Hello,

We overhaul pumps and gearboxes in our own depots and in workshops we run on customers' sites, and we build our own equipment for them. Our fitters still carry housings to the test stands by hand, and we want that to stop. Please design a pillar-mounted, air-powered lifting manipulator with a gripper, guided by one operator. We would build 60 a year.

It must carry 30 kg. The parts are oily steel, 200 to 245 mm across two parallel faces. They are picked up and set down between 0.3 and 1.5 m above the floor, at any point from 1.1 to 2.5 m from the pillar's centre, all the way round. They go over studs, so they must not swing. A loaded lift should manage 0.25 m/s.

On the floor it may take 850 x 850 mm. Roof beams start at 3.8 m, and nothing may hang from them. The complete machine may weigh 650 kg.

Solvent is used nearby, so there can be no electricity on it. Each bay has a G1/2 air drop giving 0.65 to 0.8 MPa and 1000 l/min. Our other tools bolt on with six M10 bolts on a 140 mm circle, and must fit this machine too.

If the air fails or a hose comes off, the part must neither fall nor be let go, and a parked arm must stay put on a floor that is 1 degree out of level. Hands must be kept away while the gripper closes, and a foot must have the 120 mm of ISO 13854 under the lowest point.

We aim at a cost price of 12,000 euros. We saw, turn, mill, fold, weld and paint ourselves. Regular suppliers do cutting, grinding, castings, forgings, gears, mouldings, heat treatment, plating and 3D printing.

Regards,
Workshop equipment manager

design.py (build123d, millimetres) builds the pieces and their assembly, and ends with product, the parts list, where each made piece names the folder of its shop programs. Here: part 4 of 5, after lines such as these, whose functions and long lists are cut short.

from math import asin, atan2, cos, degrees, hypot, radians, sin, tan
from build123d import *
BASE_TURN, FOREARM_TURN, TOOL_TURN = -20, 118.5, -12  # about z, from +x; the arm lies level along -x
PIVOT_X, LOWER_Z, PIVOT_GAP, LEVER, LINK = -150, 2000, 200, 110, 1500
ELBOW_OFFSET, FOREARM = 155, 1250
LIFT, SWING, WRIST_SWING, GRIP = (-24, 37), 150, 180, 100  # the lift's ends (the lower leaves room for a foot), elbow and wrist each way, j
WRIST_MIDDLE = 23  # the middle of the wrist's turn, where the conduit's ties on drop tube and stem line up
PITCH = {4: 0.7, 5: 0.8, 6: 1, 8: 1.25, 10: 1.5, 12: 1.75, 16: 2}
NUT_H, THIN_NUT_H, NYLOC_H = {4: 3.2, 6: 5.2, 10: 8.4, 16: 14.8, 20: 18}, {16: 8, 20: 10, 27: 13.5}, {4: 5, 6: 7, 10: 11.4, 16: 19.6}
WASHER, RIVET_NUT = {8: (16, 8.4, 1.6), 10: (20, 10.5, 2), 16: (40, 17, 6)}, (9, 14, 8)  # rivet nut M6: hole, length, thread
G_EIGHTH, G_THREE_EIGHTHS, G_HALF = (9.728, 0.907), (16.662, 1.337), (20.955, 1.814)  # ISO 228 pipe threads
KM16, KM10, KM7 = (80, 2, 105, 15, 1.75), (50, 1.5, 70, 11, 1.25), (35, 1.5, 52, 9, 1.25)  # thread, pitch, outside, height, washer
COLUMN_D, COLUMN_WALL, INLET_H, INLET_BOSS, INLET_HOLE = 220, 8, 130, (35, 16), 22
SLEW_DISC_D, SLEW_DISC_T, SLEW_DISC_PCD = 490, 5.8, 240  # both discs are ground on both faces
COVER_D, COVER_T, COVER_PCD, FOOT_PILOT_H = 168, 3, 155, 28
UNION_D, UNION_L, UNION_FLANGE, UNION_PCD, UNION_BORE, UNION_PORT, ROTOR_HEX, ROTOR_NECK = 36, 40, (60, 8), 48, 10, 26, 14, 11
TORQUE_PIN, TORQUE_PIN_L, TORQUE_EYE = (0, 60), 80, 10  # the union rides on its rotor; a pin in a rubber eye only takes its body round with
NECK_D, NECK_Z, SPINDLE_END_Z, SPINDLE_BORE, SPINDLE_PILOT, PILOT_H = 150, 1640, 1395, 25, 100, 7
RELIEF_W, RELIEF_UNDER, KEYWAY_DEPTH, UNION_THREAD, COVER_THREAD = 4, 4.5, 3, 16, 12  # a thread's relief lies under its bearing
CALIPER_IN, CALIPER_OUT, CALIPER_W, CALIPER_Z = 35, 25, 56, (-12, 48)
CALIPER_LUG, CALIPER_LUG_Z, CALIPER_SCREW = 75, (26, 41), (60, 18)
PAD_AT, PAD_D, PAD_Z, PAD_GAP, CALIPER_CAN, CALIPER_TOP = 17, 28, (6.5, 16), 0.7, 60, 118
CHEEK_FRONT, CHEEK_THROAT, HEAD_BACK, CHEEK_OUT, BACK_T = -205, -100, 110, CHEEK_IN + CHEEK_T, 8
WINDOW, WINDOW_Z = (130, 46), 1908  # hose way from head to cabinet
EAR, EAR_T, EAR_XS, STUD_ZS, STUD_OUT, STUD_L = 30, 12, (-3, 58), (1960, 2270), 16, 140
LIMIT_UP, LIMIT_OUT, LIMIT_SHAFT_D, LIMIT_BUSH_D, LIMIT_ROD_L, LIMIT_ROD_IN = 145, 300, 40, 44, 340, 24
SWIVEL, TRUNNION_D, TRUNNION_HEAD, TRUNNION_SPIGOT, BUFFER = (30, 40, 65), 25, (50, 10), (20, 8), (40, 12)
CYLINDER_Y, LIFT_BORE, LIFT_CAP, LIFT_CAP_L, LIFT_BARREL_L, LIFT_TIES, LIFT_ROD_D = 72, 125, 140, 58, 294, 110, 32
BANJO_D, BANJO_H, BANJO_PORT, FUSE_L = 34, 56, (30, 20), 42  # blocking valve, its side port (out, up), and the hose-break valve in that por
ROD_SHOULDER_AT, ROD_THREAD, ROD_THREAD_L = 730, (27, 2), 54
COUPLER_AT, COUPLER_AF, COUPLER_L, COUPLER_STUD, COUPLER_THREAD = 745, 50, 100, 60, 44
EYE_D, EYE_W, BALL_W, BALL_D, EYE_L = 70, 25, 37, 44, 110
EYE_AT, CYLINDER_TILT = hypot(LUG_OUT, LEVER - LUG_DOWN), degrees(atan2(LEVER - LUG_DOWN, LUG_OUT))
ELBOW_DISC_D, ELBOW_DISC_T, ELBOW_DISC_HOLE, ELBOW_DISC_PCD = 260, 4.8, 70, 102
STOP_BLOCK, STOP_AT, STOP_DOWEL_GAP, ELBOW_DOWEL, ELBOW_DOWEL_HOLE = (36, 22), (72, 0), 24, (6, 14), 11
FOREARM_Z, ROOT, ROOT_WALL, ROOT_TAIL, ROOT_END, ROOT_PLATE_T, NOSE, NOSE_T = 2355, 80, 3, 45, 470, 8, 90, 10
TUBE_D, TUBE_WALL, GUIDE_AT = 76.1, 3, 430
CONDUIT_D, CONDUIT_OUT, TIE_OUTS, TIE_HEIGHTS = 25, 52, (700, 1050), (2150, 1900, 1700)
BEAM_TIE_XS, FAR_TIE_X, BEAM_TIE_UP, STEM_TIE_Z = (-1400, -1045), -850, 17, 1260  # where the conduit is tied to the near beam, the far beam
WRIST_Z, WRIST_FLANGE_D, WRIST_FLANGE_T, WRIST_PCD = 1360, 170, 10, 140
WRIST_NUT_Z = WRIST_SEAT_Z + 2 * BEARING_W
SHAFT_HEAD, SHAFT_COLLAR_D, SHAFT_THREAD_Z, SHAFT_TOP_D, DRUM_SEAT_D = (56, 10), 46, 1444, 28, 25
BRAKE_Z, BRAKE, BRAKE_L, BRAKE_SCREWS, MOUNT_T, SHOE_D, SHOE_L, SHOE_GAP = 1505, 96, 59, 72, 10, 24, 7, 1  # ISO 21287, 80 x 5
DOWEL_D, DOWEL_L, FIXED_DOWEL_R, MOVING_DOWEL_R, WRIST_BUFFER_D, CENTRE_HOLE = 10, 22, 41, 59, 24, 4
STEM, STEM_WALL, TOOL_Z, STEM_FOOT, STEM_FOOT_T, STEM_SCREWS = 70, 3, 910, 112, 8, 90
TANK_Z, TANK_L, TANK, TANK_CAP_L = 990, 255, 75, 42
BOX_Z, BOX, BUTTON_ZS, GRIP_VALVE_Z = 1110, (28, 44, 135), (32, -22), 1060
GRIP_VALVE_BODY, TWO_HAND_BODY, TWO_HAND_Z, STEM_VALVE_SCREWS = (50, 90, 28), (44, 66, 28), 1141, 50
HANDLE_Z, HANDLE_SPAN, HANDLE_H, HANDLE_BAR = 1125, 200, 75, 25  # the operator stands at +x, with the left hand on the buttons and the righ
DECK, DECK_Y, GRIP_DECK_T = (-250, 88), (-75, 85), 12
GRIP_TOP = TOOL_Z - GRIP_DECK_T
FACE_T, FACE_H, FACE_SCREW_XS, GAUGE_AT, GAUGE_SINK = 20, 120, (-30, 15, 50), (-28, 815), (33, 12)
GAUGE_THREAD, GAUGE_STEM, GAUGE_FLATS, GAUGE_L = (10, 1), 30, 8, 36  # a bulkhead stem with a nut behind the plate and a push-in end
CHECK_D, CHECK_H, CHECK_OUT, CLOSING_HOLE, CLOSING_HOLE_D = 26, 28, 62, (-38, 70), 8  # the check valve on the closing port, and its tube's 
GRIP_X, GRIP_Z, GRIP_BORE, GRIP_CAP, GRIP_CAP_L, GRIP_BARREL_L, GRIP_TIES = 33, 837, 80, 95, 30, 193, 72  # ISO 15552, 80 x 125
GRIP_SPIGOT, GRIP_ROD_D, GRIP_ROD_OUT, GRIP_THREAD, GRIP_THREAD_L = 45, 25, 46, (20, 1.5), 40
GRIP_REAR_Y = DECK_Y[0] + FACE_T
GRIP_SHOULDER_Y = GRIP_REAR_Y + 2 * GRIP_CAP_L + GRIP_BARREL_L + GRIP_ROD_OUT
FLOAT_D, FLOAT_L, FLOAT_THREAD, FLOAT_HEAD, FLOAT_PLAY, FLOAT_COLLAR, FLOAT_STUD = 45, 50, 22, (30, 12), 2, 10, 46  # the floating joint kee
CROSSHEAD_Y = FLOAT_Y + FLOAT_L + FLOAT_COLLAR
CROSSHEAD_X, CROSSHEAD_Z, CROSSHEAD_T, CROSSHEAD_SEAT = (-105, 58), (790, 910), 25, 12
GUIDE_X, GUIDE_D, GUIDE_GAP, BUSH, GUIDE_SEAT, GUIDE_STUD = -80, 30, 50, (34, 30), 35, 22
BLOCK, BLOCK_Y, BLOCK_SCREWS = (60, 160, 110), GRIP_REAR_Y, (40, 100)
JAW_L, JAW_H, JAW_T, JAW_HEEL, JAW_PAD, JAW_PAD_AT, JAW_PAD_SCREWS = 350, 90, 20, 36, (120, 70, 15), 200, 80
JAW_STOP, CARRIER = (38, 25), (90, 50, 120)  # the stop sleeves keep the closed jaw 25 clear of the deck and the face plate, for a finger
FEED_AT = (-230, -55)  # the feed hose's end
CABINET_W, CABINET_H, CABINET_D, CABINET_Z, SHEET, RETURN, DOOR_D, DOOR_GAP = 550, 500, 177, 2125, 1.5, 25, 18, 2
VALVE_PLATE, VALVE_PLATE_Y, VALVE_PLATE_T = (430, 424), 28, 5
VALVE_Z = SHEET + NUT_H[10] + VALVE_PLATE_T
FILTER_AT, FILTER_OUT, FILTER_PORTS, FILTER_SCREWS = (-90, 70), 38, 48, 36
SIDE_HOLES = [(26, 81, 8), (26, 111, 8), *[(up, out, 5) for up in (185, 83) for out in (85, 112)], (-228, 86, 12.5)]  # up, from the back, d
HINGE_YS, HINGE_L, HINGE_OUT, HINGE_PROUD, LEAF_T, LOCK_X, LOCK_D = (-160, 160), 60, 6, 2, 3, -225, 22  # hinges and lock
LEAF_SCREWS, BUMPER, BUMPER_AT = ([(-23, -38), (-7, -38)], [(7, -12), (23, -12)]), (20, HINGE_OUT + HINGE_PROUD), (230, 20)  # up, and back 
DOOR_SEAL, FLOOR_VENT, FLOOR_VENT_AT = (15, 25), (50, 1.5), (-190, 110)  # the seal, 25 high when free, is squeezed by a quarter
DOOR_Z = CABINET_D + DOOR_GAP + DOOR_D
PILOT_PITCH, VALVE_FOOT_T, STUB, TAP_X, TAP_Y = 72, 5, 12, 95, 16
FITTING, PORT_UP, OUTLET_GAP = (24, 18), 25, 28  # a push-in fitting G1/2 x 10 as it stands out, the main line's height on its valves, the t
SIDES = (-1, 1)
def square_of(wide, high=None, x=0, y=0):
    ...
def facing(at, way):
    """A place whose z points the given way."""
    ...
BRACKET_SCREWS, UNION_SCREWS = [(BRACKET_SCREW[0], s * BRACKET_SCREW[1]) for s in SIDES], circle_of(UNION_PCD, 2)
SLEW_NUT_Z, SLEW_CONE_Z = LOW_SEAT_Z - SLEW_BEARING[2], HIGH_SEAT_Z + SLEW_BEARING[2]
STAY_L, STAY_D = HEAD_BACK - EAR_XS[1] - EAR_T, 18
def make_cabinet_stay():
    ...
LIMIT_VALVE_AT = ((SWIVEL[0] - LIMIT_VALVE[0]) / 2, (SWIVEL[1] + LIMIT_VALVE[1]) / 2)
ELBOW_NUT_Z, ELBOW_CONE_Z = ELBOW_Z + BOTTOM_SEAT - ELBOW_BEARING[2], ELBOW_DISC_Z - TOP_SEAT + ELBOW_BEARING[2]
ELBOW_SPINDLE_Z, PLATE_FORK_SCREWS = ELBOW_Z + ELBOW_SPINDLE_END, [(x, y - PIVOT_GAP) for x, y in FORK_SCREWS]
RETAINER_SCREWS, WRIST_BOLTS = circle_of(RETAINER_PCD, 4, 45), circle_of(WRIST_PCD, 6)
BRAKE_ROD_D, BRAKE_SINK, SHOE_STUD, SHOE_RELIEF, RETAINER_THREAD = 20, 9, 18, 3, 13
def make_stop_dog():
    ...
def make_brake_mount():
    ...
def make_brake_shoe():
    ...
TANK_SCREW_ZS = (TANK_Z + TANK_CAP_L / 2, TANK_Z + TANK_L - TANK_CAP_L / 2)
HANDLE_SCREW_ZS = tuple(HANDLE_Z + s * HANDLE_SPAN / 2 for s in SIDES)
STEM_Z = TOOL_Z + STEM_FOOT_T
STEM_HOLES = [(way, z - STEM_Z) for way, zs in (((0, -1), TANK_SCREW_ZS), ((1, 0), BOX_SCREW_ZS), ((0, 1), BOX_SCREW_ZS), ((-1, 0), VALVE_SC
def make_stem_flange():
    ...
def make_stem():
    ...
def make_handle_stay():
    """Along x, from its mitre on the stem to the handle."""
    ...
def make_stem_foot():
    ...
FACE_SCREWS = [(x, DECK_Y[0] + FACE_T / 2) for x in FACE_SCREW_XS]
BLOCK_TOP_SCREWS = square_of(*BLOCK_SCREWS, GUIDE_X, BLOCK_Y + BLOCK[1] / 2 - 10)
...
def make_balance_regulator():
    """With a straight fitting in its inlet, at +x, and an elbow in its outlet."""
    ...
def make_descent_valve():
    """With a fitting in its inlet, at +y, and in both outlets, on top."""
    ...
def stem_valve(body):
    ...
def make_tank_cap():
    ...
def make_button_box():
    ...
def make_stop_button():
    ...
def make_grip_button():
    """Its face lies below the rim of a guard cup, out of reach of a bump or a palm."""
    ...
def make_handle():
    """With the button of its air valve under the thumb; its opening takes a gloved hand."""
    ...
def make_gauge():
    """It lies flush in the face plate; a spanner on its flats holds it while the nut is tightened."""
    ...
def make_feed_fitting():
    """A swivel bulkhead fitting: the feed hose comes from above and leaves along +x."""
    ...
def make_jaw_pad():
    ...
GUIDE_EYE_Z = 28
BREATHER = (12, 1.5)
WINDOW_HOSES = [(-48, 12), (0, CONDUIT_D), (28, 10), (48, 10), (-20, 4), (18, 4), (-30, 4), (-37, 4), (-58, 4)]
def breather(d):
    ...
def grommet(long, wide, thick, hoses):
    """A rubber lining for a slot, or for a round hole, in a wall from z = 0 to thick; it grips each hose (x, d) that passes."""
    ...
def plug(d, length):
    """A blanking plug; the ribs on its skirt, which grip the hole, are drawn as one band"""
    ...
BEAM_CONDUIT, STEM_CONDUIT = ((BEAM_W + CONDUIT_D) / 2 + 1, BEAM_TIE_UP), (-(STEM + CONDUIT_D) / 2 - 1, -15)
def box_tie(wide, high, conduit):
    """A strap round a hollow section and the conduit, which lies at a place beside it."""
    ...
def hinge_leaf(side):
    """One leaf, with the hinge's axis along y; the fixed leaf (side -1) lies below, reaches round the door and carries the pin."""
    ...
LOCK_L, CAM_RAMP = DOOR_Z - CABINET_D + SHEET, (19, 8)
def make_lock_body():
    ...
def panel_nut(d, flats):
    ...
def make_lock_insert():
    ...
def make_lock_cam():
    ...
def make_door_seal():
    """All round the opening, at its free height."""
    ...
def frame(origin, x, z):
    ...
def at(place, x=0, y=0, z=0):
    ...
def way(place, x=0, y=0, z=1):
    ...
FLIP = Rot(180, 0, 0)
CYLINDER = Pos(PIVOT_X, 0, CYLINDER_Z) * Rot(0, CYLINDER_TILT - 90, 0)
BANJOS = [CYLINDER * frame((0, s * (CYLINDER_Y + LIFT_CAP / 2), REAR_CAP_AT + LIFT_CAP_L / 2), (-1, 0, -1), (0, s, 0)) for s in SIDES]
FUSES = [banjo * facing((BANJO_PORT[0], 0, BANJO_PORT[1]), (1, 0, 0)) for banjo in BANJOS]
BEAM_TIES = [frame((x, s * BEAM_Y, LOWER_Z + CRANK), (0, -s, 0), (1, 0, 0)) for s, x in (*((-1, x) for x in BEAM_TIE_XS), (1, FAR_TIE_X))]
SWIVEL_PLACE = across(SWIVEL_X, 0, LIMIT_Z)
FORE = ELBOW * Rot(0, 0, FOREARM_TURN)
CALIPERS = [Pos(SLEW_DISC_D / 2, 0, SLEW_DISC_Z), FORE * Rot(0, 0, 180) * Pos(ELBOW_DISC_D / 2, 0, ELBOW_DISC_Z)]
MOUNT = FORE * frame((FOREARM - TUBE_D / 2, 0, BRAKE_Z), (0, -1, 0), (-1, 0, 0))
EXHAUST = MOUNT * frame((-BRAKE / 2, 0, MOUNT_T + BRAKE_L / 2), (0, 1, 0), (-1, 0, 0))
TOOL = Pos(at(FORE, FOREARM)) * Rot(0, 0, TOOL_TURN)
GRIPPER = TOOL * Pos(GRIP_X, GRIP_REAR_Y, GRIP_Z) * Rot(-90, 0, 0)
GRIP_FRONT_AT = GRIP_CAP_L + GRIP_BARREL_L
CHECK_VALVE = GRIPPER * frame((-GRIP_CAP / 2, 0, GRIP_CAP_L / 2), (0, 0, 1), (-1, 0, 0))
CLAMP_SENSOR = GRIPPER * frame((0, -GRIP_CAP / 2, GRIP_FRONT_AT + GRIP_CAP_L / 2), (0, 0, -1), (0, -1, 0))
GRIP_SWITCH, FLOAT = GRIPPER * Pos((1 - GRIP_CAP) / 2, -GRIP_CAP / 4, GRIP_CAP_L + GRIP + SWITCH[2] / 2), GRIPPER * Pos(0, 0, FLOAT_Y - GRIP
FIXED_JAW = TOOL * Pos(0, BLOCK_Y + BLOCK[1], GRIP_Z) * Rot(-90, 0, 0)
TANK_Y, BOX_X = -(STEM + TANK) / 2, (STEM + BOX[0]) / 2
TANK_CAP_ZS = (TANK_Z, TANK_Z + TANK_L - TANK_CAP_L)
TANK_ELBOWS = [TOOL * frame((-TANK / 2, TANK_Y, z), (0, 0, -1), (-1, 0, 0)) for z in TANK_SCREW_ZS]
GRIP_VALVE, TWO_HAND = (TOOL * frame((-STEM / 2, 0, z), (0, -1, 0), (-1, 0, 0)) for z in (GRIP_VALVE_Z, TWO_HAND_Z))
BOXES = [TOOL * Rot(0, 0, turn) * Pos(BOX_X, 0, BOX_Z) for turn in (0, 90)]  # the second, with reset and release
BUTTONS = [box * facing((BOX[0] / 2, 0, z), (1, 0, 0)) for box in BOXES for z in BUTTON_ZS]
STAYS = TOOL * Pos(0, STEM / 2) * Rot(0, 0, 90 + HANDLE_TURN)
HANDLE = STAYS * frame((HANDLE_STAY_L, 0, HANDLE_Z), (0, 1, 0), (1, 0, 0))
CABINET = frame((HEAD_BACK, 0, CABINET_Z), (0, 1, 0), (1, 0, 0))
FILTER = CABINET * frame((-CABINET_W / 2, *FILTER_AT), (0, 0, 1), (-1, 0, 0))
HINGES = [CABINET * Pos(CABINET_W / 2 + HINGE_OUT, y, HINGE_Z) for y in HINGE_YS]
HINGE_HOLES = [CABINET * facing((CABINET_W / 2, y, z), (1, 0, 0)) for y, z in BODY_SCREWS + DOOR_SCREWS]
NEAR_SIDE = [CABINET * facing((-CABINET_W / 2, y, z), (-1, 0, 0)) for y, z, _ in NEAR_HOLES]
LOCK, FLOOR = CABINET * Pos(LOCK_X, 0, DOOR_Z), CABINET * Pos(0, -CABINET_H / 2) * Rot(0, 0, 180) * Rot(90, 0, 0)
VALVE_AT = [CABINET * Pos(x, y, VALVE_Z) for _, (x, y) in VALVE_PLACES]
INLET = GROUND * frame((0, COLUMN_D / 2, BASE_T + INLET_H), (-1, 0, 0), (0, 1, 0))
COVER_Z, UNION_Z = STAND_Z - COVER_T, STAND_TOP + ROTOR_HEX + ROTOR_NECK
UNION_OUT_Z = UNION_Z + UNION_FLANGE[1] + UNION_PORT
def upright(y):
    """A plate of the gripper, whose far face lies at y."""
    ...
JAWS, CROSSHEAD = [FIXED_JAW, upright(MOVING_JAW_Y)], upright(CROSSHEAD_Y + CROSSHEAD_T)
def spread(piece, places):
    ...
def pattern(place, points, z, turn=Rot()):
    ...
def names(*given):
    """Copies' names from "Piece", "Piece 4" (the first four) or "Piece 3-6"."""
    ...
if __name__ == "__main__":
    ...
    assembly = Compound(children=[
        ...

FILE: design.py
        TOOL * Pos(0, 0, WRIST_Z + WRIST_FLANGE_T) * make_stop_dog(),  # Stop dog-1
        MOUNT * make_brake_mount(),  # Brake mount-1
        MOUNT * Pos(0, 0, MOUNT_T) * make_brake_cylinder(),  # Brake cylinder-1
        MOUNT * Pos(0, 0, MOUNT_T) * make_brake_rod(),  # Brake rod-1
        MOUNT * Pos(0, 0, MOUNT_T - BRAKE_ROD_OUT - SHOE_L) * make_brake_shoe(),  # Brake shoe-1
        *spread(cap_screw(8, 60), pattern(MOUNT, square_of(BRAKE_SCREWS), MOUNT_T + BRAKE_L - BRAKE_SINK)),  # Brake screw
        EXHAUST * make_exhaust_valve(),  # Exhaust valve-1
        # tool stem
        TOOL * Pos(0, 0, WRIST_Z - WRIST_FLANGE_T) * make_stem_flange(),  # Stem flange-1
        TOOL * Pos(0, 0, STEM_Z) * make_stem(),  # Stem-1
        TOOL * Pos(0, 0, TOOL_Z) * make_stem_foot(),  # Stem foot-1
        *spread(make_handle_stay(), [STAYS * Pos(0, 0, z) for z in HANDLE_SCREW_ZS]),  # Handle stay
        *spread(cap_screw(10, 35), pattern(TOOL, WRIST_BOLTS, WRIST_Z - WRIST_FLANGE_T, FLIP)),  # Wrist bolt
        *spread(nyloc(10), pattern(TOOL, WRIST_BOLTS, WRIST_Z + WRIST_FLANGE_T)),  # Wrist bolt nut
        *spread(make_tank_cap(), [TOOL * Pos(0, TANK_Y, z) for z in TANK_CAP_ZS]),  # Tank cap
        TOOL * Pos(0, TANK_Y, TANK_Z + TANK_CAP_L) * profile_barrel(63, TANK - 4, TANK_L - 2 * TANK_CAP_L),  # Tank barrel-1
        *spread(cap_screw(6, 75), [TOOL * facing((0, TANK_Y - TANK / 2 + 13, z), (0, -1, 0)) for z in TANK_SCREW_ZS]),  # Tank screw
        *spread(elbow_fitting(G_THREE_EIGHTHS, 8), TANK_ELBOWS),  # Tank elbow
        TOOL * Pos(0, 0, STEM_TIE_Z) * box_tie(STEM, STEM, STEM_CONDUIT),  # Stem tie-1
        *spread(make_button_box(), BOXES),  # Button box
        BUTTONS[0] * make_stop_button(),  # Stop button-1
        BUTTONS[1] * make_grip_button(),  # Grip button-1
        BUTTONS[2] * make_grip_button(),  # Reset button-1
        BUTTONS[3] * make_grip_button(),  # Release button-1
        GRIP_VALVE * stem_valve(GRIP_VALVE_BODY),  # Grip valve-1
        TWO_HAND * stem_valve(TWO_HAND_BODY),  # Two-hand block-1
        *spread(cap_screw(6, 40), [TOOL * facing((x * (STEM / 2 + BOX[0]), y * (STEM / 2 + BOX[0]), STEM_Z + z), (x, y, 0)) for (x, y), z in STEM_HOLES[2:]]),  # Stem screw
        HANDLE * make_handle(),  # Handle-1
        *spread(cap_screw(6, 20), [HANDLE * Pos(0, z - HANDLE_Z, 8) for z in HANDLE_SCREW_ZS]),  # Handle screw
        # gripper
        TOOL * Pos(0, 0, GRIP_TOP) * make_gripper_deck(),  # Gripper deck-1
        *spread(cap_screw(8, 20), pattern(TOOL, square_of(STEM_SCREWS), STEM_Z)),  # Foot screw
        *spread(sunk_screw(8, 25), pattern(TOOL, FACE_SCREWS + BLOCK_TOP_SCREWS, TOOL_Z)),  # Deck screw
        TOOL * Pos(*FEED_AT, TOOL_Z) * make_feed_fitting(),  # Feed fitting-1
        upright(GRIP_REAR_Y) * make_face_plate(),  # Face plate-1
        *spread(sunk_screw(10, 35), pattern(upright(GRIP_REAR_Y), square_of(GRIP_TIES, x=GRIP_X), FACE_T)),  # Face screw
        *spread(sunk_screw(10, 40), pattern(upright(GRIP_REAR_Y), JAW_SCREWS, FACE_T)),  # Block screw
        upright(GRIP_REAR_Y) * Pos(*GAUGE, FACE_T) * make_gauge(),  # Grip gauge-1
        upright(GRIP_REAR_Y) * Pos(*GAUGE) * FLIP * panel_nut(GAUGE_THREAD[0], 14),  # Gauge nut-1
        GRIPPER * cylinder_cap(GRIP_CAP, GRIP_CAP_L, GRIP_TIES, 10, 0, (GRIP_SPIGOT - 0.2, 4), (-1, 0, G_THREE_EIGHTHS)),  # Grip rear cap-1
        GRIPPER * Pos(0, 0, GRIP_CAP_L) * profile_barrel(GRIP_BORE, GRIP_CAP - 1, GRIP_BARREL_L),  # Grip barrel-1
        GRIPPER * Pos(0, 0, GRIP_FRONT_AT) * cylinder_cap(GRIP_CAP, GRIP_CAP_L, GRIP_TIES, 10, GRIP_ROD_D, (GRIP_SPIGOT, 30), (0, -1, G_THREE_EIGHTHS)),  # Grip front cap-1
        GRIP_SWITCH * make_grip_switch(),  # Grip switch-1
        GRIPPER * Pos(0, 0, GRIP_SHOULDER_Y - GRIP_REAR_Y) * piston_rod(GRIP_BORE, GRIP_ROD_D, GRIP_SHOULDER_Y - GRIP_REAR_Y - GRIP_CAP_L - 30, GRIP_THREAD[0], GRIP_THREAD_L),  # Grip rod-1
        FLOAT * FLIP * nut(20, THIN_NUT_H),  # Float nut-1
        FLOAT * make_float_body(),  # Float body-1
        FLOAT * make_float_stud(),  # Float stud-1
        GRIPPER * Pos(0, 0, CROSSHEAD_Y + CROSSHEAD_T - GRIP_REAR_Y) * nut(20),  # Grip nut-1
        CHECK_VALVE * make_grip_check_valve(),  # Grip check valve-1
        CLAMP_SENSOR * make_clamp_sensor(),  # Clamp sensor-1
        upright(BLOCK_Y + BLOCK[1]) * make_guide_block(),  # Guide block-1
        *spread(ring(BUSH[0] + 0.06, GUIDE_D + 0.06, BUSH[1]), [p for y in (BLOCK_Y + BUSH[1], BLOCK_Y + BLOCK[1]) for p in pattern(upright(y), GUIDES, 0)]),  # Guide bush
        JAWS[0] * make_fixed_jaw(),  # Fixed jaw-1
        JAWS[1] * make_moving_jaw(),  # Moving jaw-1
        *spread(ring(*WASHER[10]), pattern(FIXED_JAW, JAW_SCREWS, JAW_T) + pattern(CROSSHEAD, GUIDES, 0, FLIP)),  # Washer M10
        *spread(cap_screw(10, 40), pattern(FIXED_JAW, JAW_SCREWS, JAW_T + WASHER[10][2])),  # Jaw screw
        *spread(make_jaw_pad(), [jaw * Pos(PAD_X) * FLIP for jaw in JAWS]),  # Jaw pad
        *spread(sunk_screw(6, 30), [p for jaw in JAWS for p in pattern(jaw, PAD_SCREWS, JAW_T)]),  # Pad screw
        JAWS[1] * Pos(GUIDE_X, 0, JAW_T) * make_jaw_carrier(),  # Jaw carrier-1
        *spread(sunk_screw(10, 40), pattern(JAWS[1], JAW_SCREWS, 0, FLIP)),  # Carrier screw
        *spread(make_guide_rod(), pattern(JAWS[1], GUIDES, GUIDE_SEAT, FLIP)),  # Guide rod
        *spread(make_jaw_stop(), pattern(JAWS[1], GUIDES, -JAW_STOP[1] / 2)),  # Jaw stop
        CROSSHEAD * make_crosshead(),  # Crosshead-1
        *spread(cap_screw(10, 30), pattern(CROSSHEAD, GUIDES, -WASHER[10][2], FLIP)),  # Crosshead screw
        # cabinet
        *spread(threaded_rod(10, STUD_L), pattern(CABINET, STUDS, EAR_XS[0] + STUD_L - HEAD_BACK)),  # Cabinet stud
        *spread(make_cabinet_stay(), pattern(CABINET, STUDS, -STAY_L)),  # Cabinet stay
        *spread(nut(10), pattern(CABINET, STUDS, SHEET) + pattern(CABINET, STUDS, VALVE_Z)),  # Cabinet nut
        CABINET * make_cabinet_body(),  # Cabinet body-1
        CABINET * Pos(0, CABINET_H / 2) * Rot(90, 0, 0) * make_cabinet_roof(),  # Cabinet roof-1
        FLOOR * make_cabinet_floor(),  # Cabinet floor-1
        FLOOR * Pos(*BLEED_AT) * grommet(BLEED_D, BLEED_D, SHEET, [(0, 6)]),  # Floor grommet-1
        FLOOR * Pos(*FLOOR_VENT_AT) * FLIP * breather(FLOOR_VENT[0]),  # Floor vent-1
        FLOOR * Pos(*FLOOR_VENT_AT, SHEET) * panel_nut(FLOOR_VENT[0], 60),  # Vent nut-1
        CABINET * Pos(0, WINDOW_Z - CABINET_Z, -BACK_T) * grommet(*WINDOW, BACK_T + SHEET, WINDOW_HOSES),  # Window grommet-1
        *spread(plug(SIDE_HOLES[0][2], 5), NEAR_SIDE[:2] + pattern(CABINET, WALL_HOLES, 0, FLIP)),  # Large plug
        *spread(plug(SIDE_HOLES[2][2], 5), NEAR_SIDE[2:6]),  # Small plug
        *spread(grommet(HOSE_HOLE, HOSE_HOLE, SHEET, [(0, 12)]), [hole * Pos(0, 0, -SHEET) for hole in NEAR_SIDE[7:9]]),  # Side grommet
        CABINET * Pos(0, 0, VALVE_Z - VALVE_PLATE_T) * make_valve_plate(),  # Valve plate-1
        VALVE_AT[0] * make_air_receiver(),  # Air receiver-1
        VALVE_AT[1] * valve("Pressure booster", (36, 35)),  # Pressure booster-1
        VALVE_AT[2] * valve("Valve island", slices=5),  # Valve island-1
        *spread(valve("Pilot regulator", (26, 40)), VALVE_AT[3:5]),  # Pilot regulator
        VALVE_AT[5] * make_balance_regulator(),  # Balance regulator-1
        VALVE_AT[6] * make_descent_valve(),  # Descent valve-1
        VALVE_AT[7] * make_brake_reservoir(),  # Brake reservoir-1
        VALVE_AT[8] * valve("Rail valve", (22, 30)),  # Rail valve-1
        *spread(cap_screw(5, 10), pattern(CABINET, VALVE_SCREWS, VALVE_Z + VALVE_FOOT_T) + [FILTER * Pos(s * FILTER_SCREWS / 2, 0, -SHEET) * FLIP for s in SIDES]),  # Valve screw
        NEAR_SIDE[6] * breather(BREATHER[0]),  # Breather-1
        NEAR_SIDE[6] * Pos(0, 0, -SHEET) * FLIP * panel_nut(BREATHER[0], 17),  # Breather nut-1
        FILTER * make_filter_regulator(),  # Filter regulator-1
        CABINET * Pos(0, 0, DOOR_Z) * FLIP * make_door(),  # Door-1
        CABINET * Pos(0, 0, DOOR_Z - SHEET) * make_door_seal(),  # Door seal-1
        *spread(ring(BUMPER[0], 0, BUMPER[1], -BUMPER[1]), [CABINET * facing((CABINET_W / 2, s * BUMPER_AT[0], BUMPER_AT[1]), (-1, 0, 0)) for s in SIDES]),  # Door bumper
        *spread(hinge_leaf(-1), HINGES),  # Fixed leaf
        *spread(hinge_leaf(1), HINGES),  # Door leaf
        *spread(button_screw(4, 10, 7.6, 2.2), [hole * Pos(0, 0, LEAF_T) for hole in HINGE_HOLES]),  # Hinge screw
        *spread(nyloc(4), [hole * Pos(0, 0, -SHEET) * FLIP for hole in HINGE_HOLES]),  # Hinge nut
        LOCK * make_lock_body(),  # Lock body-1
        LOCK * Pos(0, 0, -SHEET) * FLIP * panel_nut(LOCK_D, 27),  # Lock nut-1
        LOCK * make_lock_insert(),  # Lock insert-1
        LOCK * make_lock_cam(),  # Lock cam-1
        LOCK * Pos(0, 0, -LOCK_L - 3) * FLIP * button_screw(5, 8, 9.5, 2.75),  # Cam screw-1
    ])

    YELLOW, GREY, BLACK, DARK, BRIGHT = "#e4cf0a paint", "#a3abae paint", "blackened steel", "#17171a paint", "#c9d0d6 paint"
    S235, S355, C45, SHAFTING, FREE, ALU, DC01 = ("mild steel S235", "structural steel S355", "steel C45", "hardened shaft steel", "free-cutting steel 11SMnPb30",
                                                  "aluminium 6061-T6", "steel DC01")
    MADE = {
        (S235, YELLOW): "Base plate, Column, Gusset, Column flange, Flange rib, Housing tube, Head foot, Cheek, Back plate, Cabinet ear, Limit saddle, Limit lug, Doubler, Inlet boss, "
                        "Tail plate, Brake mount, Stem flange, Stem, Stem foot, Handle stay",
        (S355, YELLOW): "Housing foot, Housing top, Slew spindle, Spindle flange, Upper tube, Arm plate, Arm tongue, Elbow hub, Beam, Head crank, Elbow crank, Link boss, Rung, "
                        "Rod lug, Lug hub, Elbow plate, Elbow deck, Elbow bottom seat, Elbow tube, Elbow top seat, Elbow spindle, Forearm root, Nose plate, Forearm tube, Drop tube, "
                        "Wrist sleeve, Retainer, Wrist shaft, Wrist flange, Head hub, Stop lug, Link spacer",
        (S235, BLACK): "Slew disc, Grease cover, Torque arm, Slew bracket, Limit brace, Elbow disc, Elbow bracket",
        (S355, BLACK): "Stop block, Stop dog",
        (S355, DARK): "Yoke plate, Yoke tongue",
        (C45, BLACK): "Bearing housing, Fork housing, Coupler, Swivel, Brake drum, Limit shaft",
        (FREE, BLACK): "Tie bar, Spacer, Long spacer, End cap, Fork cap, Trunnion, Cabinet stay, Jaw stop",
        (SHAFTING, "steel"): "Head pin, Elbow pin, Fork pin, Lug pin, Guide rod",
        ("brass C360", "brass"): "Brake shoe",
        ("rubber", "black rubber"): "Stop buffer",
        (ALU, "black anodised"): "Gripper deck, Face plate, Guide block, Fixed jaw, Moving jaw, Crosshead",
        (ALU, YELLOW): "Jaw carrier",
        (DC01, GREY): "Cabinet body, Cabinet roof, Cabinet floor, Door",
        (S235, "zinc steel"): "Valve plate, Stand pipe"}
    STANDARD = {  # class 8.8 or better; every screw without a self-locking nut or a jam nut is set with medium thread locker
        "Nut M16": "ISO7040 M16", "Flange bolt": "ISO4017 M16x65", "Slew disc screw": "ISO10642 M6x30", "Nut M6": "ISO7040 M6",
        "Cover screw": "ISO4762 M6x10", "Bracket screw": "ISO4762 M8x25", "Head screw": "ISO4762 M16x40", "Tie screw": "ISO10642 M10x40", "Housing screw": "ISO4762 M8x16", "Fork screw": "ISO4762 M6x16",
        "Cap screw": "ISO10642 M10x30", "Limit rod": f"ROD M16x{LIMIT_ROD_L}", "Limit nut": "ISO4035 M16", "Trunnion screw": "ISO10642 M8x40", "Yoke screw": "ISO4762 M12x30",
        "Elbow disc screw": "ISO7380 M6x16", "Stop screw": "ISO4762 M8x16", "Stop nut": "ISO4032 M16", "Tail screw": "ISO7380 M6x12", "Caliper screw": "ISO4762 M8x20",
        "Retainer screw": "ISO10642 M6x25", "Drum screw": "ISO4026 M8x16", "Elbow dowel": f"ISO2338 {ELBOW_DOWEL[0]}x{ELBOW_DOWEL[1]}", "Brake screw": "ISO4762 M8x60", "Wrist bolt": "ISO4762 M10x35",
        "Wrist bolt nut": "ISO7040 M10", "Tank screw": "ISO4762 M6x75", "Stem screw": "ISO4762 M6x40", "Handle screw": "ISO4762 M6x20", "Foot screw": "ISO4762 M8x20",
        "Deck screw": "ISO10642 M8x25", "Face screw": "ISO10642 M10x35", "Grip nut": "ISO4032 M20x1.5", "Jaw screw": "ISO4762 M10x40", "Pad screw": "ISO10642 M6x30",
        "Crosshead screw": "ISO4762 M10x30", "Cabinet stud": f"ROD M10x{STUD_L}", "Cabinet nut": "ISO4032 M10", "Valve screw": "ISO4762 M5x10", "Hinge screw": "ISO7380 M4x10",
        "Cam screw": "ISO7380 M5x8", "Carrier screw": "ISO10642 M10x40", "Hinge nut": "ISO10511 M4", "Brace screw": "ISO4026 M8x10", "Washer M8": "ISO7089 M8", "Washer M10": "ISO7089 M10",
        "Torque pin": f"ROD M6x{TORQUE_PIN_L}", "Block screw": "ISO10642 M10x40", "Float nut": "ISO4035 M20x1.5", "Limit valve screw": "ISO4762 M4x30"}

    def thread(male, size, start, end):
        d, pitch = size if isinstance(size, tuple) else (size, PITCH[size])
        return {"male": male, "d": d, "pitch": pitch, "from": start if isinstance(start, tuple) else (0, 0, start), "to": end if isinstance(end, tuple) else (0, 0, end)}

    def tapped(size, places, start, end):
        return [thread(False, size, (x, y, start), (x, y, end)) for x, y in places]

    def port(size, wide, length, x, y):
        return thread(False, size, (x * wide / 2, y * wide / 2, length / 2), (x * (wide / 2 - 14), y * (wide / 2 - 14), length / 2))

    def unit(name, grams, finish, material="steel", *threads):
        return {"bought": name, "grams": grams, "finish": finish, "material": material, **({"threads": list(threads)} if threads else {})}

    LIFT_UNIT, GRIP_UNIT = "low-friction air cylinder ISO 15552 125 x 250, extension 65, 1 MPa", "air cylinder ISO 15552 80 x 125, 1 MPa, with pneumatic proximity switch"
    FLOAT_UNIT = "floating joint M20 x 1.5 for cylinder rods, 2 mm and 4 degrees each way, 10 kN"
    CALIPER_UNIT, BRAKE_UNIT, UNION_UNIT = "floating disc brake caliper with spring-return air cylinder, 50 mm bore, 1 MPa", "compact air cylinder ISO 21287 80 x 5, spring return", "flanged rotary air union G3/8, one passage, with push-in fitting"
    LIMIT_UNIT = "lever-operated 3/2 air limit valve, normally open, spring return, with 4 mm push-in ports"
    TANK_UNIT, LOCK_UNIT, HINGE_UNIT, EYE_UNIT = "air reservoir 0.5 l with check and bleed valve", "quarter-turn cam lock", "cabinet hinge 60 mm, 270 degrees", "rod end bearing 30 mm, M27 x 2"
    BOUGHT = {
        "Dump valve": unit("lockable dump valve G1/2", 450, "#b3261e paint", "aluminium", thread(True, G_HALF, 0, -12)),
        "Slew cup": unit("taper roller bearing 30216", 560, "steel"), "Slew cone": unit("taper roller bearing 30216", 1080, "steel"),
        "Elbow cup": unit("taper roller bearing 30210", 190, "steel"), "Elbow cone": unit("taper roller bearing 30210", 350, "steel"),
        "Pivot outer ring": unit("ball bearing 6207-2RS", 200, "steel"), "Pivot inner ring": unit("ball bearing 6207-2RS", 90, "steel"),
        "Wrist outer ring": unit("angular contact ball bearing 7207-2RS", 195, "steel"), "Wrist inner ring": unit("angular contact ball bearing 7207-2RS", 90, "steel"),
        "Slew seal": unit("shaft seal 110 x 140 x 12", 85, "black rubber", "rubber NBR"), "Elbow seal": unit("shaft seal 65 x 90 x 10", 40, "black rubber", "rubber NBR"),
        "Elbow end cover": unit("sealing end cover 90 x 7", 55, "black rubber", "rubber NBR"), "Spindle plug": unit("sealing end cover 35 x 7", 8, "black rubber", "rubber NBR"),
        "Slew washer": unit("lock washer MB16", 46, "steel"), "Elbow washer": unit("lock washer MB10", 16, "steel"), "Wrist washer": unit("lock washer MB7", 10, "steel"),
        "Slew nut": unit("lock nut KM16", 400, "steel", "steel", thread(False, KM16[:2], 0, KM16[3])),
        "Elbow nut": unit("lock nut KM10", 150, "steel", "steel", thread(False, KM10[:2], 0, KM10[3])),
        "Wrist nut": unit("lock nut KM7", 70, "steel", "steel", thread(False, KM7[:2], 0, KM7[3])),
        "Union rotor": unit(UNION_UNIT, 90, "steel", "steel", thread(True, G_THREE_EIGHTHS, 0, -STUB)), "Union body": unit(UNION_UNIT, 420, "brass", "brass", *tapped(6, UNION_SCREWS, 0, UNION_FLANGE[1])),
        **{name: unit(CALIPER_UNIT, 1300, finish, "aluminium", *tapped(8, [(-CALIPER_SCREW[0], s * CALIPER_SCREW[1]) for s in SIDES], *CALIPER_LUG_Z))
           for name, finish in (("Slew caliper", "#4b4d50 paint"), ("Elbow caliper", "aluminium"))},
        "Caliper pad": unit(CALIPER_UNIT, 100, BLACK),
        "Limit buffer": unit("polyurethane buffer ring 40 x 15.5 x 12, 95 Shore A", 15, "black rubber", "TPU"), "Limit washer": unit("heavy washer DIN 7349 17 x 40 x 6", 48, BLACK),
        "Limit valve": unit(LIMIT_UNIT, 55, DARK, "aluminium"), "Limit lever": unit(LIMIT_UNIT, 5, "zinc steel"),
        "Pivot shim": unit("pack of shim rings DIN 988 35 x 45, 0.1 to 1 thick, made up to 2 +-2", 10, "steel"),
        "Tie shim": unit("pack of shim washers 10.5 x 30, 0.1 to 1 thick, made up to 2 +-2", 10, "steel"),
        "Limit bush": unit("wrapped PTFE bush 40 x 44 x 12", 24, "bronze", "bronze"),
        "Pipe fitting": unit("straight push-in fitting G3/8 x 12, with thread sealant", 50, "chrome", "brass", thread(True, G_THREE_EIGHTHS, 0, -STUB - COVER_T)),
        "Torque grommet": unit("cable grommet 6 x 10", 1, "black rubber", "rubber EPDM"), "Pipe bush": unit("sintered bronze bush 22 x 28 x 15", 25, "bronze", "bronze"),
        "Lift rear cap": unit(LIFT_UNIT, 2000, DARK, "aluminium", *tapped(12, square_of(LIFT_TIES), 0, 20), port(G_HALF, LIFT_CAP, LIFT_CAP_L, 0, 1)),
        "Lift barrel": unit(LIFT_UNIT, 2400, BRIGHT, "aluminium"),
        "Lift front cap": unit(LIFT_UNIT, 2200, DARK, "aluminium", port(G_HALF, LIFT_CAP, LIFT_CAP_L, 0, 1)),
        "Lift rod": unit(LIFT_UNIT, 3910, "chrome", "steel", thread(True, ROD_THREAD, 0, ROD_THREAD_L)),
        "Jam nut": unit("thin nut M27 x 2", 90, "zinc steel", "steel", thread(False, ROD_THREAD, 0, THIN_NUT_H[27])),
        "Rod eye": unit(EYE_UNIT, 900, "zinc steel", "steel", thread(False, ROD_THREAD, -EYE_L, 51 - EYE_L)), "Rod eye ball": unit(EYE_UNIT, 220, "steel"),
        "Blocking valve": unit("pilot-opened blocking valve G1/2 on a banjo, with test port and 0.3 mm orifice", 260, "chrome", "brass", thread(True, G_HALF, 0, -9),
                               thread(False, G_HALF, (BANJO_PORT[0], 0, BANJO_PORT[1]), (BANJO_PORT[0] - 10, 0, BANJO_PORT[1]))),
        "Hose break valve": unit("hose-break valve G1/2 x 10, shuts at 500 l/min toward the hose", 60, "aluminium", "aluminium", thread(True, G_HALF, 0, -9)),
        "Stop dowel": unit(f"hardened dowel pin ISO 8734 {DOWEL_D} x {DOWEL_L}", 13, "steel"), "Wrist buffer": unit("polyurethane buffer ring 24 x 9.7 x 8, 90 Shore A", 4, "black rubber", "TPU"),
        "Silencer": unit("sintered silencer G1/2", 35, "chrome", "brass", thread(True, G_HALF, 0, -9)),
        "Rivet nut": unit("knurled flush rivet nut M6", 4, "zinc steel", "steel", thread(False, 6, RIVET_NUT[2] - RIVET_NUT[1], -RIVET_NUT[1])),
        "Hose guide": unit("hose guide eye 20 with M6 stud", 30, "black plastic", "PA6", thread(True, 6, 0, -RIVET_NUT[1])),
        "Root foam": unit("self-adhesive polyurethane foam pad 315 x 80 x 30", 45, "black rubber", "foam"),
        "Tube foam": unit("self-adhesive polyurethane foam shell for 76 mm tube, 30 thick, 690 long, grooved for two ties", 103, "black rubber", "foam"),
        "Brake cylinder": unit(BRAKE_UNIT, 900, "#aab2b9 paint", "aluminium", thread(False, G_EIGHTH, (-BRAKE / 2, 0, BRAKE_L / 2), (10 - BRAKE / 2, 0, BRAKE_L / 2))),
        "Brake rod": unit(BRAKE_UNIT, 120, "chrome", "steel", thread(False, 12, -BRAKE_ROD_OUT, 20 - BRAKE_ROD_OUT)),
        "Exhaust valve": unit("quick exhaust valve G1/8", 120, DARK, "aluminium", thread(True, G_EIGHTH, 0, -8)),
        "Tank cap": unit(TANK_UNIT, 350, DARK, "aluminium", port(G_THREE_EIGHTHS, TANK, TANK_CAP_L, -1, 0)), "Tank barrel": unit(TANK_UNIT, 550, "aluminium", "aluminium"),
        "Tank elbow": unit("push-in elbow G3/8 x 8", 25, "black plastic", "brass", thread(True, G_THREE_EIGHTHS, 0, -9)),
        "Button box": unit("two-station valve block for 22 mm buttons", 280, GREY, "aluminium", *[thread(False, (22, 1.5), (BOX[0] / 2, 0, z), (BOX[0] / 2 - 24, 0, z)) for z in BUTTON_ZS]),
        "Stop button": unit("latching stop button with 5/2 air valve", 60, "#b3202e plastic", "PA6", thread(True, (22, 1.5), 0, -20)),
        **{name: unit("push button in a guard cup, with 3/2 air valve", 70, finish, "PA6", thread(True, (22, 1.5), 0, -20))
           for name, finish in (("Grip button", "black plastic"), ("Reset button", "#2f6fc0 plastic"), ("Release button", "#e4cf0a plastic"))},
        "Grip valve": unit("air-piloted spring-centred 5/3 valve, closed centre, on a sub-base with 0.5 MPa regulator and AND, OR and NOT elements", 340, "aluminium", "aluminium"),
        "Two-hand block": unit("pneumatic two-hand control block ISO 13851 type IIIA, both inputs within 0.5 s, anti-tie-down", 170, DARK, "aluminium"),
        "Handle": unit("bridge handle 200 with push button and 3/2 air valve", 240, "black plastic", "PA6-GF30"),
        "Feed fitting": unit("swivel push-in fitting G1/8 x 8", 35, "black plastic", "brass", thread(True, G_EIGHTH, 0, -9)),
        "Grip gauge": unit("panel pressure gauge 32 mm, 0 to 1 MPa, bulkhead stem M10 x 1 with 4 mm push-in end", 50, "#6d6f72 paint", "brass", thread(True, GAUGE_THREAD, -GAUGE_SINK[1], -GAUGE_STEM)),
        "Gauge nut": unit("lock nut M10 x 1", 4, "chrome", "brass", thread(False, GAUGE_THREAD, 0, 5)),
        "Grip rear cap": unit(GRIP_UNIT, 500, DARK, "aluminium", *tapped(10, square_of(GRIP_TIES), 0, 20), port(G_THREE_EIGHTHS, GRIP_CAP, GRIP_CAP_L, -1, 0)),
        "Grip barrel": unit(GRIP_UNIT, 930, "aluminium", "aluminium"), "Grip switch": unit(GRIP_UNIT, 20, "black plastic", "PA6"),
        "Grip front cap": unit(GRIP_UNIT, 580, "aluminium", "aluminium", port(G_THREE_EIGHTHS, GRIP_CAP, GRIP_CAP_L, 0, -1)),
        "Grip rod": unit(GRIP_UNIT, 1270, "chrome", "steel", thread(True, GRIP_THREAD, 0, GRIP_THREAD_L)),
        "Float body": unit(FLOAT_UNIT, 430, "zinc steel", "steel", thread(False, GRIP_THREAD, 0, FLOAT_THREAD)),

        "Float stud": unit(FLOAT_UNIT, 250, "zinc steel", "steel", thread(True, GRIP_THREAD, FLOAT_L + FLOAT_COLLAR, FLOAT_L + FLOAT_COLLAR + FLOAT_STUD)),
        "Grip check valve": unit("pilot-operated check valve G3/8 x 6 on a banjo, with push-in pilot and inlet tap", 130, "chrome", "brass", thread(True, G_THREE_EIGHTHS, 0, -9)),
        "Clamp sensor": unit("pneumatic threshold sensor on a push-in elbow G3/8 x 6, with a 4 mm tap", 70, "chrome", "brass", thread(True, G_THREE_EIGHTHS, 0, -9)),
        "Guide bush": unit("wrapped PTFE bush 30 x 34 x 30", 45, "bronze", "bronze"),
        "Jaw pad": unit("polyurethane grip pad 120 x 70 on a tapped backing", 280, DARK, "aluminium", *tapped(6, [(s * JAW_PAD_SCREWS / 2, 0) for s in SIDES], 0, PAD_THREAD)),
        "Air receiver": unit("air receiver 2 l, 1.1 MPa, with check, relief and bleed valve", 1900, "#2a5caa paint"),
        "Pressure booster": unit("air-driven pressure booster 2:1, G3/8, 1000 l/min, set to 1 MPa", 3900, "aluminium", "aluminium"),
        "Valve island": unit("air logic island: selector, run latch, air-failure trip, pressure-window and release valves, normally open brake valve with 0.8 MPa regulator", 1600, "#3a3d42 paint", "aluminium"),
        "Rail valve": unit("adjustable pressure sequence valve, opens over 0.92 MPa and drops out under 0.85 MPa", 170, BRIGHT, "aluminium"),
        "Pilot regulator": unit("precision pilot regulator 0 to 1 MPa", 160, BRIGHT, "aluminium"),
        "Balance regulator": unit("air-piloted relieving volume booster G1/2 with push-in fittings", 850, "aluminium", "aluminium"),
        "Descent valve": unit("air-piloted throttle valve G1/2 with push-in fittings", 500, "aluminium", "aluminium"),
        "Brake reservoir": unit("air reservoir 0.5 l, 1.1 MPa, with check and bleed valve", 600, "#2a5caa paint"),
        "Filter regulator": unit("filter regulator G1/2, 5 micron, with gauge and fittings", 750, "#8f9396 paint", "aluminium", *tapped(5, [(s * FILTER_SCREWS / 2, 0) for s in SIDES], 0, 12)),
        "Door seal": unit("self-adhesive soft polyurethane foam strip 15 x 25", 30, "black rubber", "foam"), "Door bumper": unit("self-adhesive bumper 20 x 8", 3, "black rubber", "rubber EPDM"),
        "Fixed leaf": unit(HINGE_UNIT, 45, BLACK), "Door leaf": unit(HINGE_UNIT, 25, BLACK),
        "Lock body": unit(LOCK_UNIT, 50, DARK, "zinc", thread(True, (LOCK_D, 1.5), 0, 0.2 - LOCK_L)), "Lock nut": unit("lock nut M22 x 1.5", 10, "zinc steel", "steel", thread(False, (LOCK_D, 1.5), 0, 5)),
        "Lock insert": unit(LOCK_UNIT, 40, DARK, "zinc", thread(False, 5, -LOCK_L - 2.5, 9.5 - LOCK_L)), "Lock cam": unit("ramped cam 40 mm with 8 mm square", 22, "zinc steel"),
        "Breather": unit("sintered breather M12 x 1.5", 20, "chrome", "brass", thread(True, BREATHER, 0, -9)),
        "Breather nut": unit("lock nut M12 x 1.5", 5, "chrome", "brass", thread(False, BREATHER, 0, 5)), "Floor grommet": unit("cable grommet 6 x 10", 1, "black rubber", "rubber EPDM"),
        "Floor vent": unit("filter vent M50 x 1.5", 30, "#8f9396 plastic", "PA6", thread(True, FLOOR_VENT, 0, -9)), "Vent nut": unit("lock nut M50 x 1.5", 8, "#8f9396 plastic", "PA6", thread(False, FLOOR_VENT, 0, 5)),
        "Large plug": unit("ribbed blanking plug 8", 0.3, "black rubber", "TPE"), "Small plug": unit("ribbed blanking plug 5", 0.15, "black rubber", "TPE"),
        "Side grommet": unit("cable grommet 12 x 16", 1, "black rubber", "rubber EPDM"),
        "Window grommet": unit("oval multiple cable grommet 130 x 46", 70, "black rubber", "rubber EPDM"),
        **{name: unit("cable tie 370 x 7.6", 4, "#e6e4d6 plastic", "PA6") for name in ("Conduit tie", "Beam tie", "Stem tie")}}
    PLANNED = {"Guide rod": [thread(True, 12, -RELIEF_W, -GUIDE_STUD), thread(False, 10, GUIDE_L, GUIDE_L - GUIDE_THREAD)],
               "Jaw carrier": tapped(12, CARRIER_SEATS, CARRIER_SEAT, CARRIER_SEAT + CARRIER_THREAD) + tapped(10, CARRIER_SCREWS, 0, JAW_THREAD),
               "Slew spindle": [thread(True, KM16[:2], 0, SLEW_NUT_Z - SPINDLE_END_Z)],
               "Elbow spindle": [thread(True, KM10[:2], 0, ELBOW_NUT_Z - ELBOW_SPINDLE_Z)],
               "Wrist shaft": [thread(True, KM7[:2], SHAFT_THREAD_Z - WRIST_Z, WRIST_NUT_Z - WRIST_Z)],
               "Cabinet ear": [thread(False, 10, 0, EAR_T)],
               "Coupler": [thread(False, ROD_THREAD, 0, COUPLER_THREAD), thread(True, ROD_THREAD, COUPLER_L + RELIEF_W, COUPLER_L + COUPLER_STUD)]}

    def pivot(k, *kinds):
        """Both copies, of pieces that every pivot has, at pivot k."""
        return names(*(f"{kind} {2 * k - 1}-{2 * k}" for kind in kinds))

    def joined(how, *pairs):
        """Joins each of the first copies to its own partner, or to the only one."""
        return [[a, b, how] for first, second in pairs for a, b in zip(names(first), names(second) * len(names(first)))]

    def put(what, source, travel=150):
        return {"put": [what] if what[0] == "@" else names(what) if isinstance(what, str) else what, "from": source, "travel": travel}

    def by_door(what, *moves):
        """Through the cabinet's opening; the moves lead from the piece's place toward it."""
        return {"put": put(what, None)["put"], "path": [*moves, (220, 0, 0)]}

    def each(what, source, travel):
        return [put([name], source, travel) for name in names(what)]

    def both_sides(k, *kinds, travel=60):
        """Puts the near and the far copy, at pivot k, of each of these."""
        return [put([f"{kind}-{2 * k - (s < 0)}"], (0, s, 0), travel) for kind in kinds for s in SIDES]

    def housed(k, housing, first):
        """Both bearings of pivot k are slid into their housings on the bench, and go on with them."""
        return [step for n, s in enumerate(SIDES) for step in (
            {"group": f"bearing {2 * k - 1 + n}", "steps": [put([f"{housing}-{first + n}"], UP), put([f"Pivot {ring} ring-{2 * k - 1 + n}" for ring in ("outer", "inner")], (0, -s, 0), 40)]},
            put(f"@bearing {2 * k - 1 + n}", (0, s, 0), 60))]

    def bearings(k):
        return [*housed(k, "Bearing housing", 2 * k - 1), put(f"Housing screw {8 * k - 7}-{8 * k - 4}", NEAR, 40), put(f"Housing screw {8 * k - 3}-{8 * k}", FAR, 40)]

    def back(direction):
        return tuple(-v for v in direction)

    def hinge(name, on, moves, point, axis, **more):
        return {"name": name, "type": "hinge", "on": on, "moves": moves, "at": point, "axis": axis, **more}

    def slide(name, on, moves, point, axis, **more):
        return {**hinge(name, on, moves, point, axis, **more), "type": "slide"}

    def stop(joint, value, first, second):
        return {"joint": joint, "at": value, "between": [first, second]}

    UP, DOWN, NEAR, FAR, FRONT, REAR = (0, 0, 1), (0, 0, -1), (0, -1, 0), (0, 1, 0), (-1, 0, 0), (1, 0, 0)
    ROD_WAY, FORE_WAY, TOOL_X, TOOL_Y = way(CYLINDER), way(FORE, 1, 0, 0), way(TOOL, 1, 0, 0), way(TOOL, 0, 1, 0)
    PAD_TRAVEL = (PAD_Z[0] - SLEW_DISC_T, PAD_Z[0] - ELBOW_DISC_T)
    ELBOW_POSE = FOREARM_TURN - 180
    ELBOW_RANGE, WRIST_RANGE = [-SWING - ELBOW_POSE, SWING - ELBOW_POSE], [WRIST_MIDDLE - WRIST_SWING, WRIST_MIDDLE + WRIST_SWING]
    DOOR_SWING, LOCK_TURN = 270, 90

    def newtons(bore, mpa):
        return round(3.1416 * bore ** 2 / 4 * mpa)

    def lift_torque(mpa):
        return round(2 * newtons(LIFT_BORE, mpa) * LEVER * cos(radians(CYLINDER_TILT)) / 1000)

    def on(body, place, *points):
        """Points of a hose in a place's own coordinates; three more numbers give its direction there."""
        return [[body, at(place, *p[:3]), *([way(place, *p[3:])] if p[3:] else [])] for p in points]

    def hose(d, finish, *runs):
        return {"d": d, "finish": finish, "through": [point for run in runs for point in run]}

    def inside(*points):
        return on("head", CABINET, *points)

    def window(k, inward):
        return (WINDOW_HOSES[k][0], WINDOW_Y, -BACK_T / 2, 0, 0, inward)

    HERE, PALE, BLUE = Pos(), "#d9d9d0 plastic", "#2f6fc0 plastic"
    SIDE_X, FILTER_IN, FILTER_OFF, WINDOW_Y = -CABINET_W / 2 - STUB, FILTER_AT[1] + FILTER_PORTS, FILTER_AT[1] - FILTER_PORTS, WINDOW_Z - CABINET_Z
    CONDUIT, MAIN_Z, INTO_ELBOW = (CONDUIT_OUT, FOREARM_Z), VALVE_Z + PORT_UP, (ELBOW_FITTING[1], 0, ELBOW_FITTING[0], -1, 0, 0)
    CONDUIT_END, CONDUIT_TUBES = TOOL * frame((-80, -8, 990), (1, -1, 0), (0.2, 0.2, -1)), [(-7, -2), (-2, -4), (3, -4), (7, -2), (-2, 5), (-7, 4)]
    HOSES = [
        # supply: dump valve, stand pipe, rotary union, filter regulator, booster, receiver, balance regulator, descent valve
        hose(12, BLUE, on("pillar", INLET, (0, 0, INLET_BOSS[1] - 34, 0, 0, -1)), on("pillar", HERE, (0, 0, 250, *UP), (0, 0, COVER_Z - 2 * STUB, *UP))),
        hose(12, BLUE, on("head", HERE, (0, -UNION_D, UNION_OUT_Z, *NEAR), (25, -88, 1850), (62, -58, 1898)),
             inside(window(0, 1), (-110, -190, 95), (-200, -110, FILTER_IN), (-262, FILTER_AT[0], FILTER_IN, -1, 0, 0), (SIDE_X, FILTER_AT[0], FILTER_IN, -1, 0, 0))),
        hose(12, BLUE, inside((SIDE_X, FILTER_AT[0], FILTER_OFF, 1, 0, 0), (-250, FILTER_AT[0], FILTER_OFF, 1, 0, 0), (-172, -7, 50, 0, 1, 0))),
        hose(10, BLUE, inside((-190, 60, 60, -1, 0, 0), (-240, 112, 66, 0, 1, 0), (-152, 168, 75, 1, 0, 0))),
        hose(10, BLUE, inside((152, 168, 75, 1, 0, 0), (238, 100, 65, 0, -1, 0), (250, -5, 48, 0, -1, -0.2), (211, -50, MAIN_Z, -1, 0, 0))),
        hose(10, BLUE, inside((105, -76, MAIN_Z, 0, -1, 0), (105, -115, MAIN_Z, 0, -1, 0))),
        # pilots: receiver to valve island, its empty and loaded pressures, its signals to the balance regulator and the descent valve
        hose(8, BLUE, inside((-TAP_X, 168, 133, 0, 0, 1), (-TAP_X, 138, 166, 0, -1, 0), (-TAP_X, -20, 150, 0, -1, -0.2), (-TAP_X, -55, 106, 0, 0, -1))),
        *[hose(4, BLUE, inside((-20, y, 42, 1, 0, 0), (12, y, 42, 1, 0, 0))) for y in (-120, -106, -54, -40)],
        hose(4, BLUE, inside((-20, -80, 70, 1, 0, 0), (50, -80, 70, 1, 0, 0), (127, -60, 70, 1, 0, 0))),
        hose(4, BLUE, inside((-20, -80, 45, 1, 0, 0), (35, -80, 45, 1, 0, 0), (60, -125, 42, 0, -1, 0), (77, -150, 42, 1, 0, 0))),
        # the trip valve's line from the booster's inlet; receiver to brake reservoir, and on to the island's brake valve
        hose(4, BLUE, inside((-150, -7, 80, 0, -1, 0), (-150, -35, 80, 0, -1, 0), (-130, -55, 80, 1, 0, 0))),
        hose(8, BLUE, inside((TAP_X, 168, 133, 0, 0, 1), (133, 127, 168, 1, -1, 0), (170, 70 + TAP_Y, 123, 0, 0, -1))),
        hose(8, BLUE, inside((170, 70 - TAP_Y, 123, 0, 0, 1), (130, 25, 158, -1, -0.4, 0), (-5, -45, 148, -1, -0.3, 0), (-45, -55, 106, 0, 0, -1))),
        # the rail valve's line from the island's gallery, and its signal back
        *[hose(4, BLUE, inside((-130, y, 42, -1, 0, 0), (-164, y, 42, -1, 0, 0))) for y in (-118, -106)],
        # the release signal out to the limit valve and back, on the far side of the upper arm
        *[hose(4, PALE, inside((-96 - 12 * s, -125, 58, 0, -1, 0), (WINDOW_HOSES[7 + (s > 0)][0] - 12, WINDOW_Y + 36, 40), (WINDOW_HOSES[7 + (s > 0)][0], WINDOW_Y, 8, 0, 0, -1), window(7 + (s > 0), -1)),
               on("head", HERE, (62, -42 - 8 * s, 1955), (20, 30 - 6 * s, 2150), (-130, 72 - 4 * s, 2255)), on("upper arm", HERE, (-330, 60 - 4 * s, 2248), (-392, 22 - 6 * s, 2278)),
               on("swivel", SWIVEL_PLACE, (SWIVEL[0] / 2, LIMIT_VALVE_AT[1] + 4, -8 * s, -1, 0, 0)))
          for s in SIDES],
        # the two lift cylinders, the run signal to their blocking valves, and the sense line from the near one
        *[hose(10, PALE, inside((105 + s * OUTLET_GAP / 2, -158, 74, 0, 0, 1), (72 + 12 * s, -188, 118, -1, -0.8, 0), (WINDOW_HOSES[2 + (s > 0)][0], WINDOW_Y, 60, 0, 0, -1), window(2 + (s > 0), -1)),
               on("head", HERE, (0, 58 + 14 * s, 1838), (-110, 75 * s + 20, 1785)), on("cylinders", CYLINDER, (-105, 150 * s, 50)), on("cylinders", FUSES[s > 0], (0, 0, FUSE_L, 0, 0, -1)))
          for s in SIDES],
        *[hose(4, PALE, inside((-52 + 8 * s, -125, 35, 0, -1, 0), (WINDOW_HOSES[4 + (s > 0)][0], WINDOW_Y + 12, 25), window(4 + (s > 0), -1)),
               on("head", HERE, (0, 28 * s, 1852), (-110, 85 * s + 20, 1777)), on("cylinders", CYLINDER, (-108, 160 * s, 50), (-40, 205 * s, 118)), on("cylinders", BANJOS[s > 0], (0, 0, BANJO_H, 0, 0, -1)))
          for s in SIDES],
        hose(4, PALE, inside((-72, -125, 35, 0, -1, 0), (WINDOW_HOSES[6][0], WINDOW_Y + 12, 22), window(6, -1)), on("head", HERE, (0, -38, 1846), (-110, -72, 1772)),
             on("cylinders", CYLINDER, (-112, -168, 46), (-20, -186, 118), (42, -172, 160), (44, -162, 184)), on("cylinders", BANJOS[0], (-BANJO_PORT[0], 0, BANJO_PORT[1], 1, 0, 0))),
        # slew brake
        hose(6, PALE, inside((-BLEED_AT[0], -125, 40, 0, -1, 0), (-BLEED_AT[0], -CABINET_H / 2, BLEED_AT[1], 0, -1, 0)), on("head", HERE, (200, -80, 1835), (325, -35, 1805)),
             on("head", CALIPERS[0], (CALIPER_OUT, 0, CALIPER_TOP - 25, -1, 0, 0))),
        # conduit with two 6 mm tubes (elbow brake, wrist brake) and six 4 mm tubes (stop, reset, grip command, close, open and clamped signals);
        # its loop at the wrist is 640 long, and half a turn either way takes 550
        hose(CONDUIT_D, "black rubber", inside((-35, -125, 85, 0, -1, 0), window(1, -1)), on("head", HERE, (-20, 5, 1855), (-130, 10, 1805)),
             on("cylinders", HERE, (-295, 60, 1795), (-420, 195, 1855), (-500, 190, 1985)), on("lower link", HERE, (-620, 100, 2018), (-715, 68, 2048)),
             on("lower link", BEAM_TIES[2], (*BEAM_CONDUIT, 0, 0, 0, -1)), on("lower link", HERE, (-947, 0, 2066, -0.1, -1, 0.15)),
             *[on("lower link", tie, (*BEAM_CONDUIT, 0, 0, 0, -1)) for tie in BEAM_TIES[1::-1]],
             on("upper arm", HERE, (-1535, -92, 2215)), on("elbow", HERE, (-1600, -88, 2365), (-1720, -55, 2445)),
             on("forearm", FORE, (90, 50, 2410), (300, 60, 2368), (ROOT_END, 60, FOREARM_Z), *[(x, *CONDUIT, 1, 0, 0) for x in TIE_OUTS], (FOREARM - 110, *CONDUIT, 1, 0, 0),
                (FOREARM, CONDUIT_OUT, FOREARM_Z - 110, *DOWN), *[(FOREARM, CONDUIT_OUT, z, *DOWN) for z in TIE_HEIGHTS], (FOREARM + 180, 80, 1520), (FOREARM + 190, 115, 1410)),
             on("tool", TOOL, (-106, -6, 1348), (*STEM_CONDUIT, STEM_TIE_Z, *DOWN), (-88, -12, 1150), (-88, -12, 1060)), on("tool", CONDUIT_END, (0, 0, 0, 0, 0, 1))),
        # elbow brake and wrist brake, out of the conduit; the elbow's whole swing draws on a bight between the beams
        hose(6, PALE, on("lower link", HERE, (-1390, -76, 2088, 1, 0.8, -0.6), (-1300, -40, 2052, *REAR), (-1215, 5, 2048, *FAR), (-1300, 50, 2048, *FRONT), (-1420, -10, 2055), (-1495, -82, 2102)),
             on("upper arm", HERE, (-1545, -140, 2200)), on("elbow", HERE, (-1640, -190, 2330)),
             on("forearm", CALIPERS[1], (CALIPER_OUT, 0, CALIPER_TOP - 25, -1, 0, 0))),
        hose(6, PALE, on("forearm", FORE, (FOREARM - 12, CONDUIT_OUT + 6, 1660, -0.6, 0.1, -1)), on("forearm", EXHAUST, (EXHAUST_VALVE[0] / 2, 0, 30, -1, 0, 0))),
        # feed to the tool: filter regulator, feed fitting, reservoir, grip valve, the two ends of the grip cylinder
        hose(8, PALE, on("head", FILTER, (-FILTER_PORTS - 24, 0, FILTER_OUT, -1, 0, 0)), on("head", HERE, (60, -303, 1985), (40, -275, 1890), (-20, -245, 1825), (-200, -205, 1772)),
             on("cylinders", HERE, (-450, -188, 1782), (-675, -178, 1850)), on("lower link", HERE, (-860, -168, 2030), (-960, -155, 2112), (-1065, -125, 2148), (-1360, -112, 2126, *FRONT)),
             on("upper arm", HERE, (-1510, -80, 2255)), on("elbow", HERE, (-1600, -60, 2385), (-1730, -25, 2452)),
             on("forearm", FORE, (150, 5, 2435), (GUIDE_AT, 0, FOREARM_Z + ROOT / 2 + GUIDE_EYE_Z, 1, 0, 0), (480, 58, 2400), (505, 88, 2310), (590, 45, 2150), (830, 0, 1890), (1030, 20, 1700)),
             on("tool", TOOL, (-145, -385, 1385), (*FEED_AT, TOOL_Z + 44, *DOWN))),
        hose(8, PALE, on("tool", TOOL, (FEED_AT[0] + ELBOW_FITTING[1], FEED_AT[1], TOOL_Z + ELBOW_FITTING[0], 1, 0, 0), (-105, -68, 938)), on("tool", TANK_ELBOWS[0], INTO_ELBOW)),
        hose(8, "black rubber", on("tool", TANK_ELBOWS[1], (*INTO_ELBOW[:3], 1, 0, 0)), on("tool", TOOL, (-56, -70, 1110), (-52, -25, 1065, *FAR))),
        hose(6, PALE, on("tool", TOOL, (-57, 25, 1022, *FAR), (-52, 70, 985), (*CLOSING_HOLE, TOOL_Z, *DOWN), (*CLOSING_HOLE, GRIP_TOP - 8, *DOWN)), on("tool", CHECK_VALVE, (CHECK_OUT, -5, CHECK_UP + 2, -1, 0, 0))),
        hose(6, PALE, on("tool", TOOL, (-57, 25, 1042, *FAR), (-70, 72, 1005), (-45, 108, 950), (10, 122, 915)), on("tool", CLAMP_SENSOR, INTO_ELBOW)),
        # the check valve's pilot from the opening port; the gauge's line, which lies ahead of the check valve like the clamped signal's supply
        hose(4, PALE, on("tool", CLAMP_SENSOR, (0, -7, 14, 0, -1, 0)), on("tool", TOOL, (-32, 160, 870), (-36, 100, 832)), on("tool", CHECK_VALVE, (CHECK_OUT, 6, CHECK_UP + 2, -1, 0, 0))),
        hose(4, PALE, on("tool", CHECK_VALVE, (CHECK_OUT - 5, CHECK_D / 2 - 1, CHECK_UP, 0, 1, 0)), on("tool", TOOL, (-29, -2, 807, *NEAR), (GAUGE_AT[0], DECK_Y[0] + GAUGE_L, GAUGE_AT[1], *NEAR))),
        # the clamped signal: from the grip valve's closing side by the clamp sensor and the grip switch to the grip valve and the conduit
        hose(4, PALE, on("tool", TOOL, (-57, 25, 1056, *FAR), (-80, 85, 1010), (-30, 150, 975), (GRIP_X, 183, 955, *DOWN)), on("tool", CLAMP_SENSOR, (0, 0, SENSOR_H, 0, 0, -1))),
        hose(4, PALE, on("tool", CLAMP_SENSOR, (0, -10, SENSOR_H - 8, 0, -1, 0)), on("tool", TOOL, (-20, 160, 895)), on("tool", GRIP_SWITCH, (-5, 0, SWITCH[2] / 2, 0, 0, -1))),
        hose(4, PALE, on("tool", GRIP_SWITCH, (-SWITCH[0] / 2, -SWITCH[1] / 2, SWITCH[2] / 2 - 5, 0, -1, 0)), on("tool", TOOL, (-27, 100, 925), (-41, 30, 937), (-41, -14, GRIP_VALVE_Z - 45, *UP))),
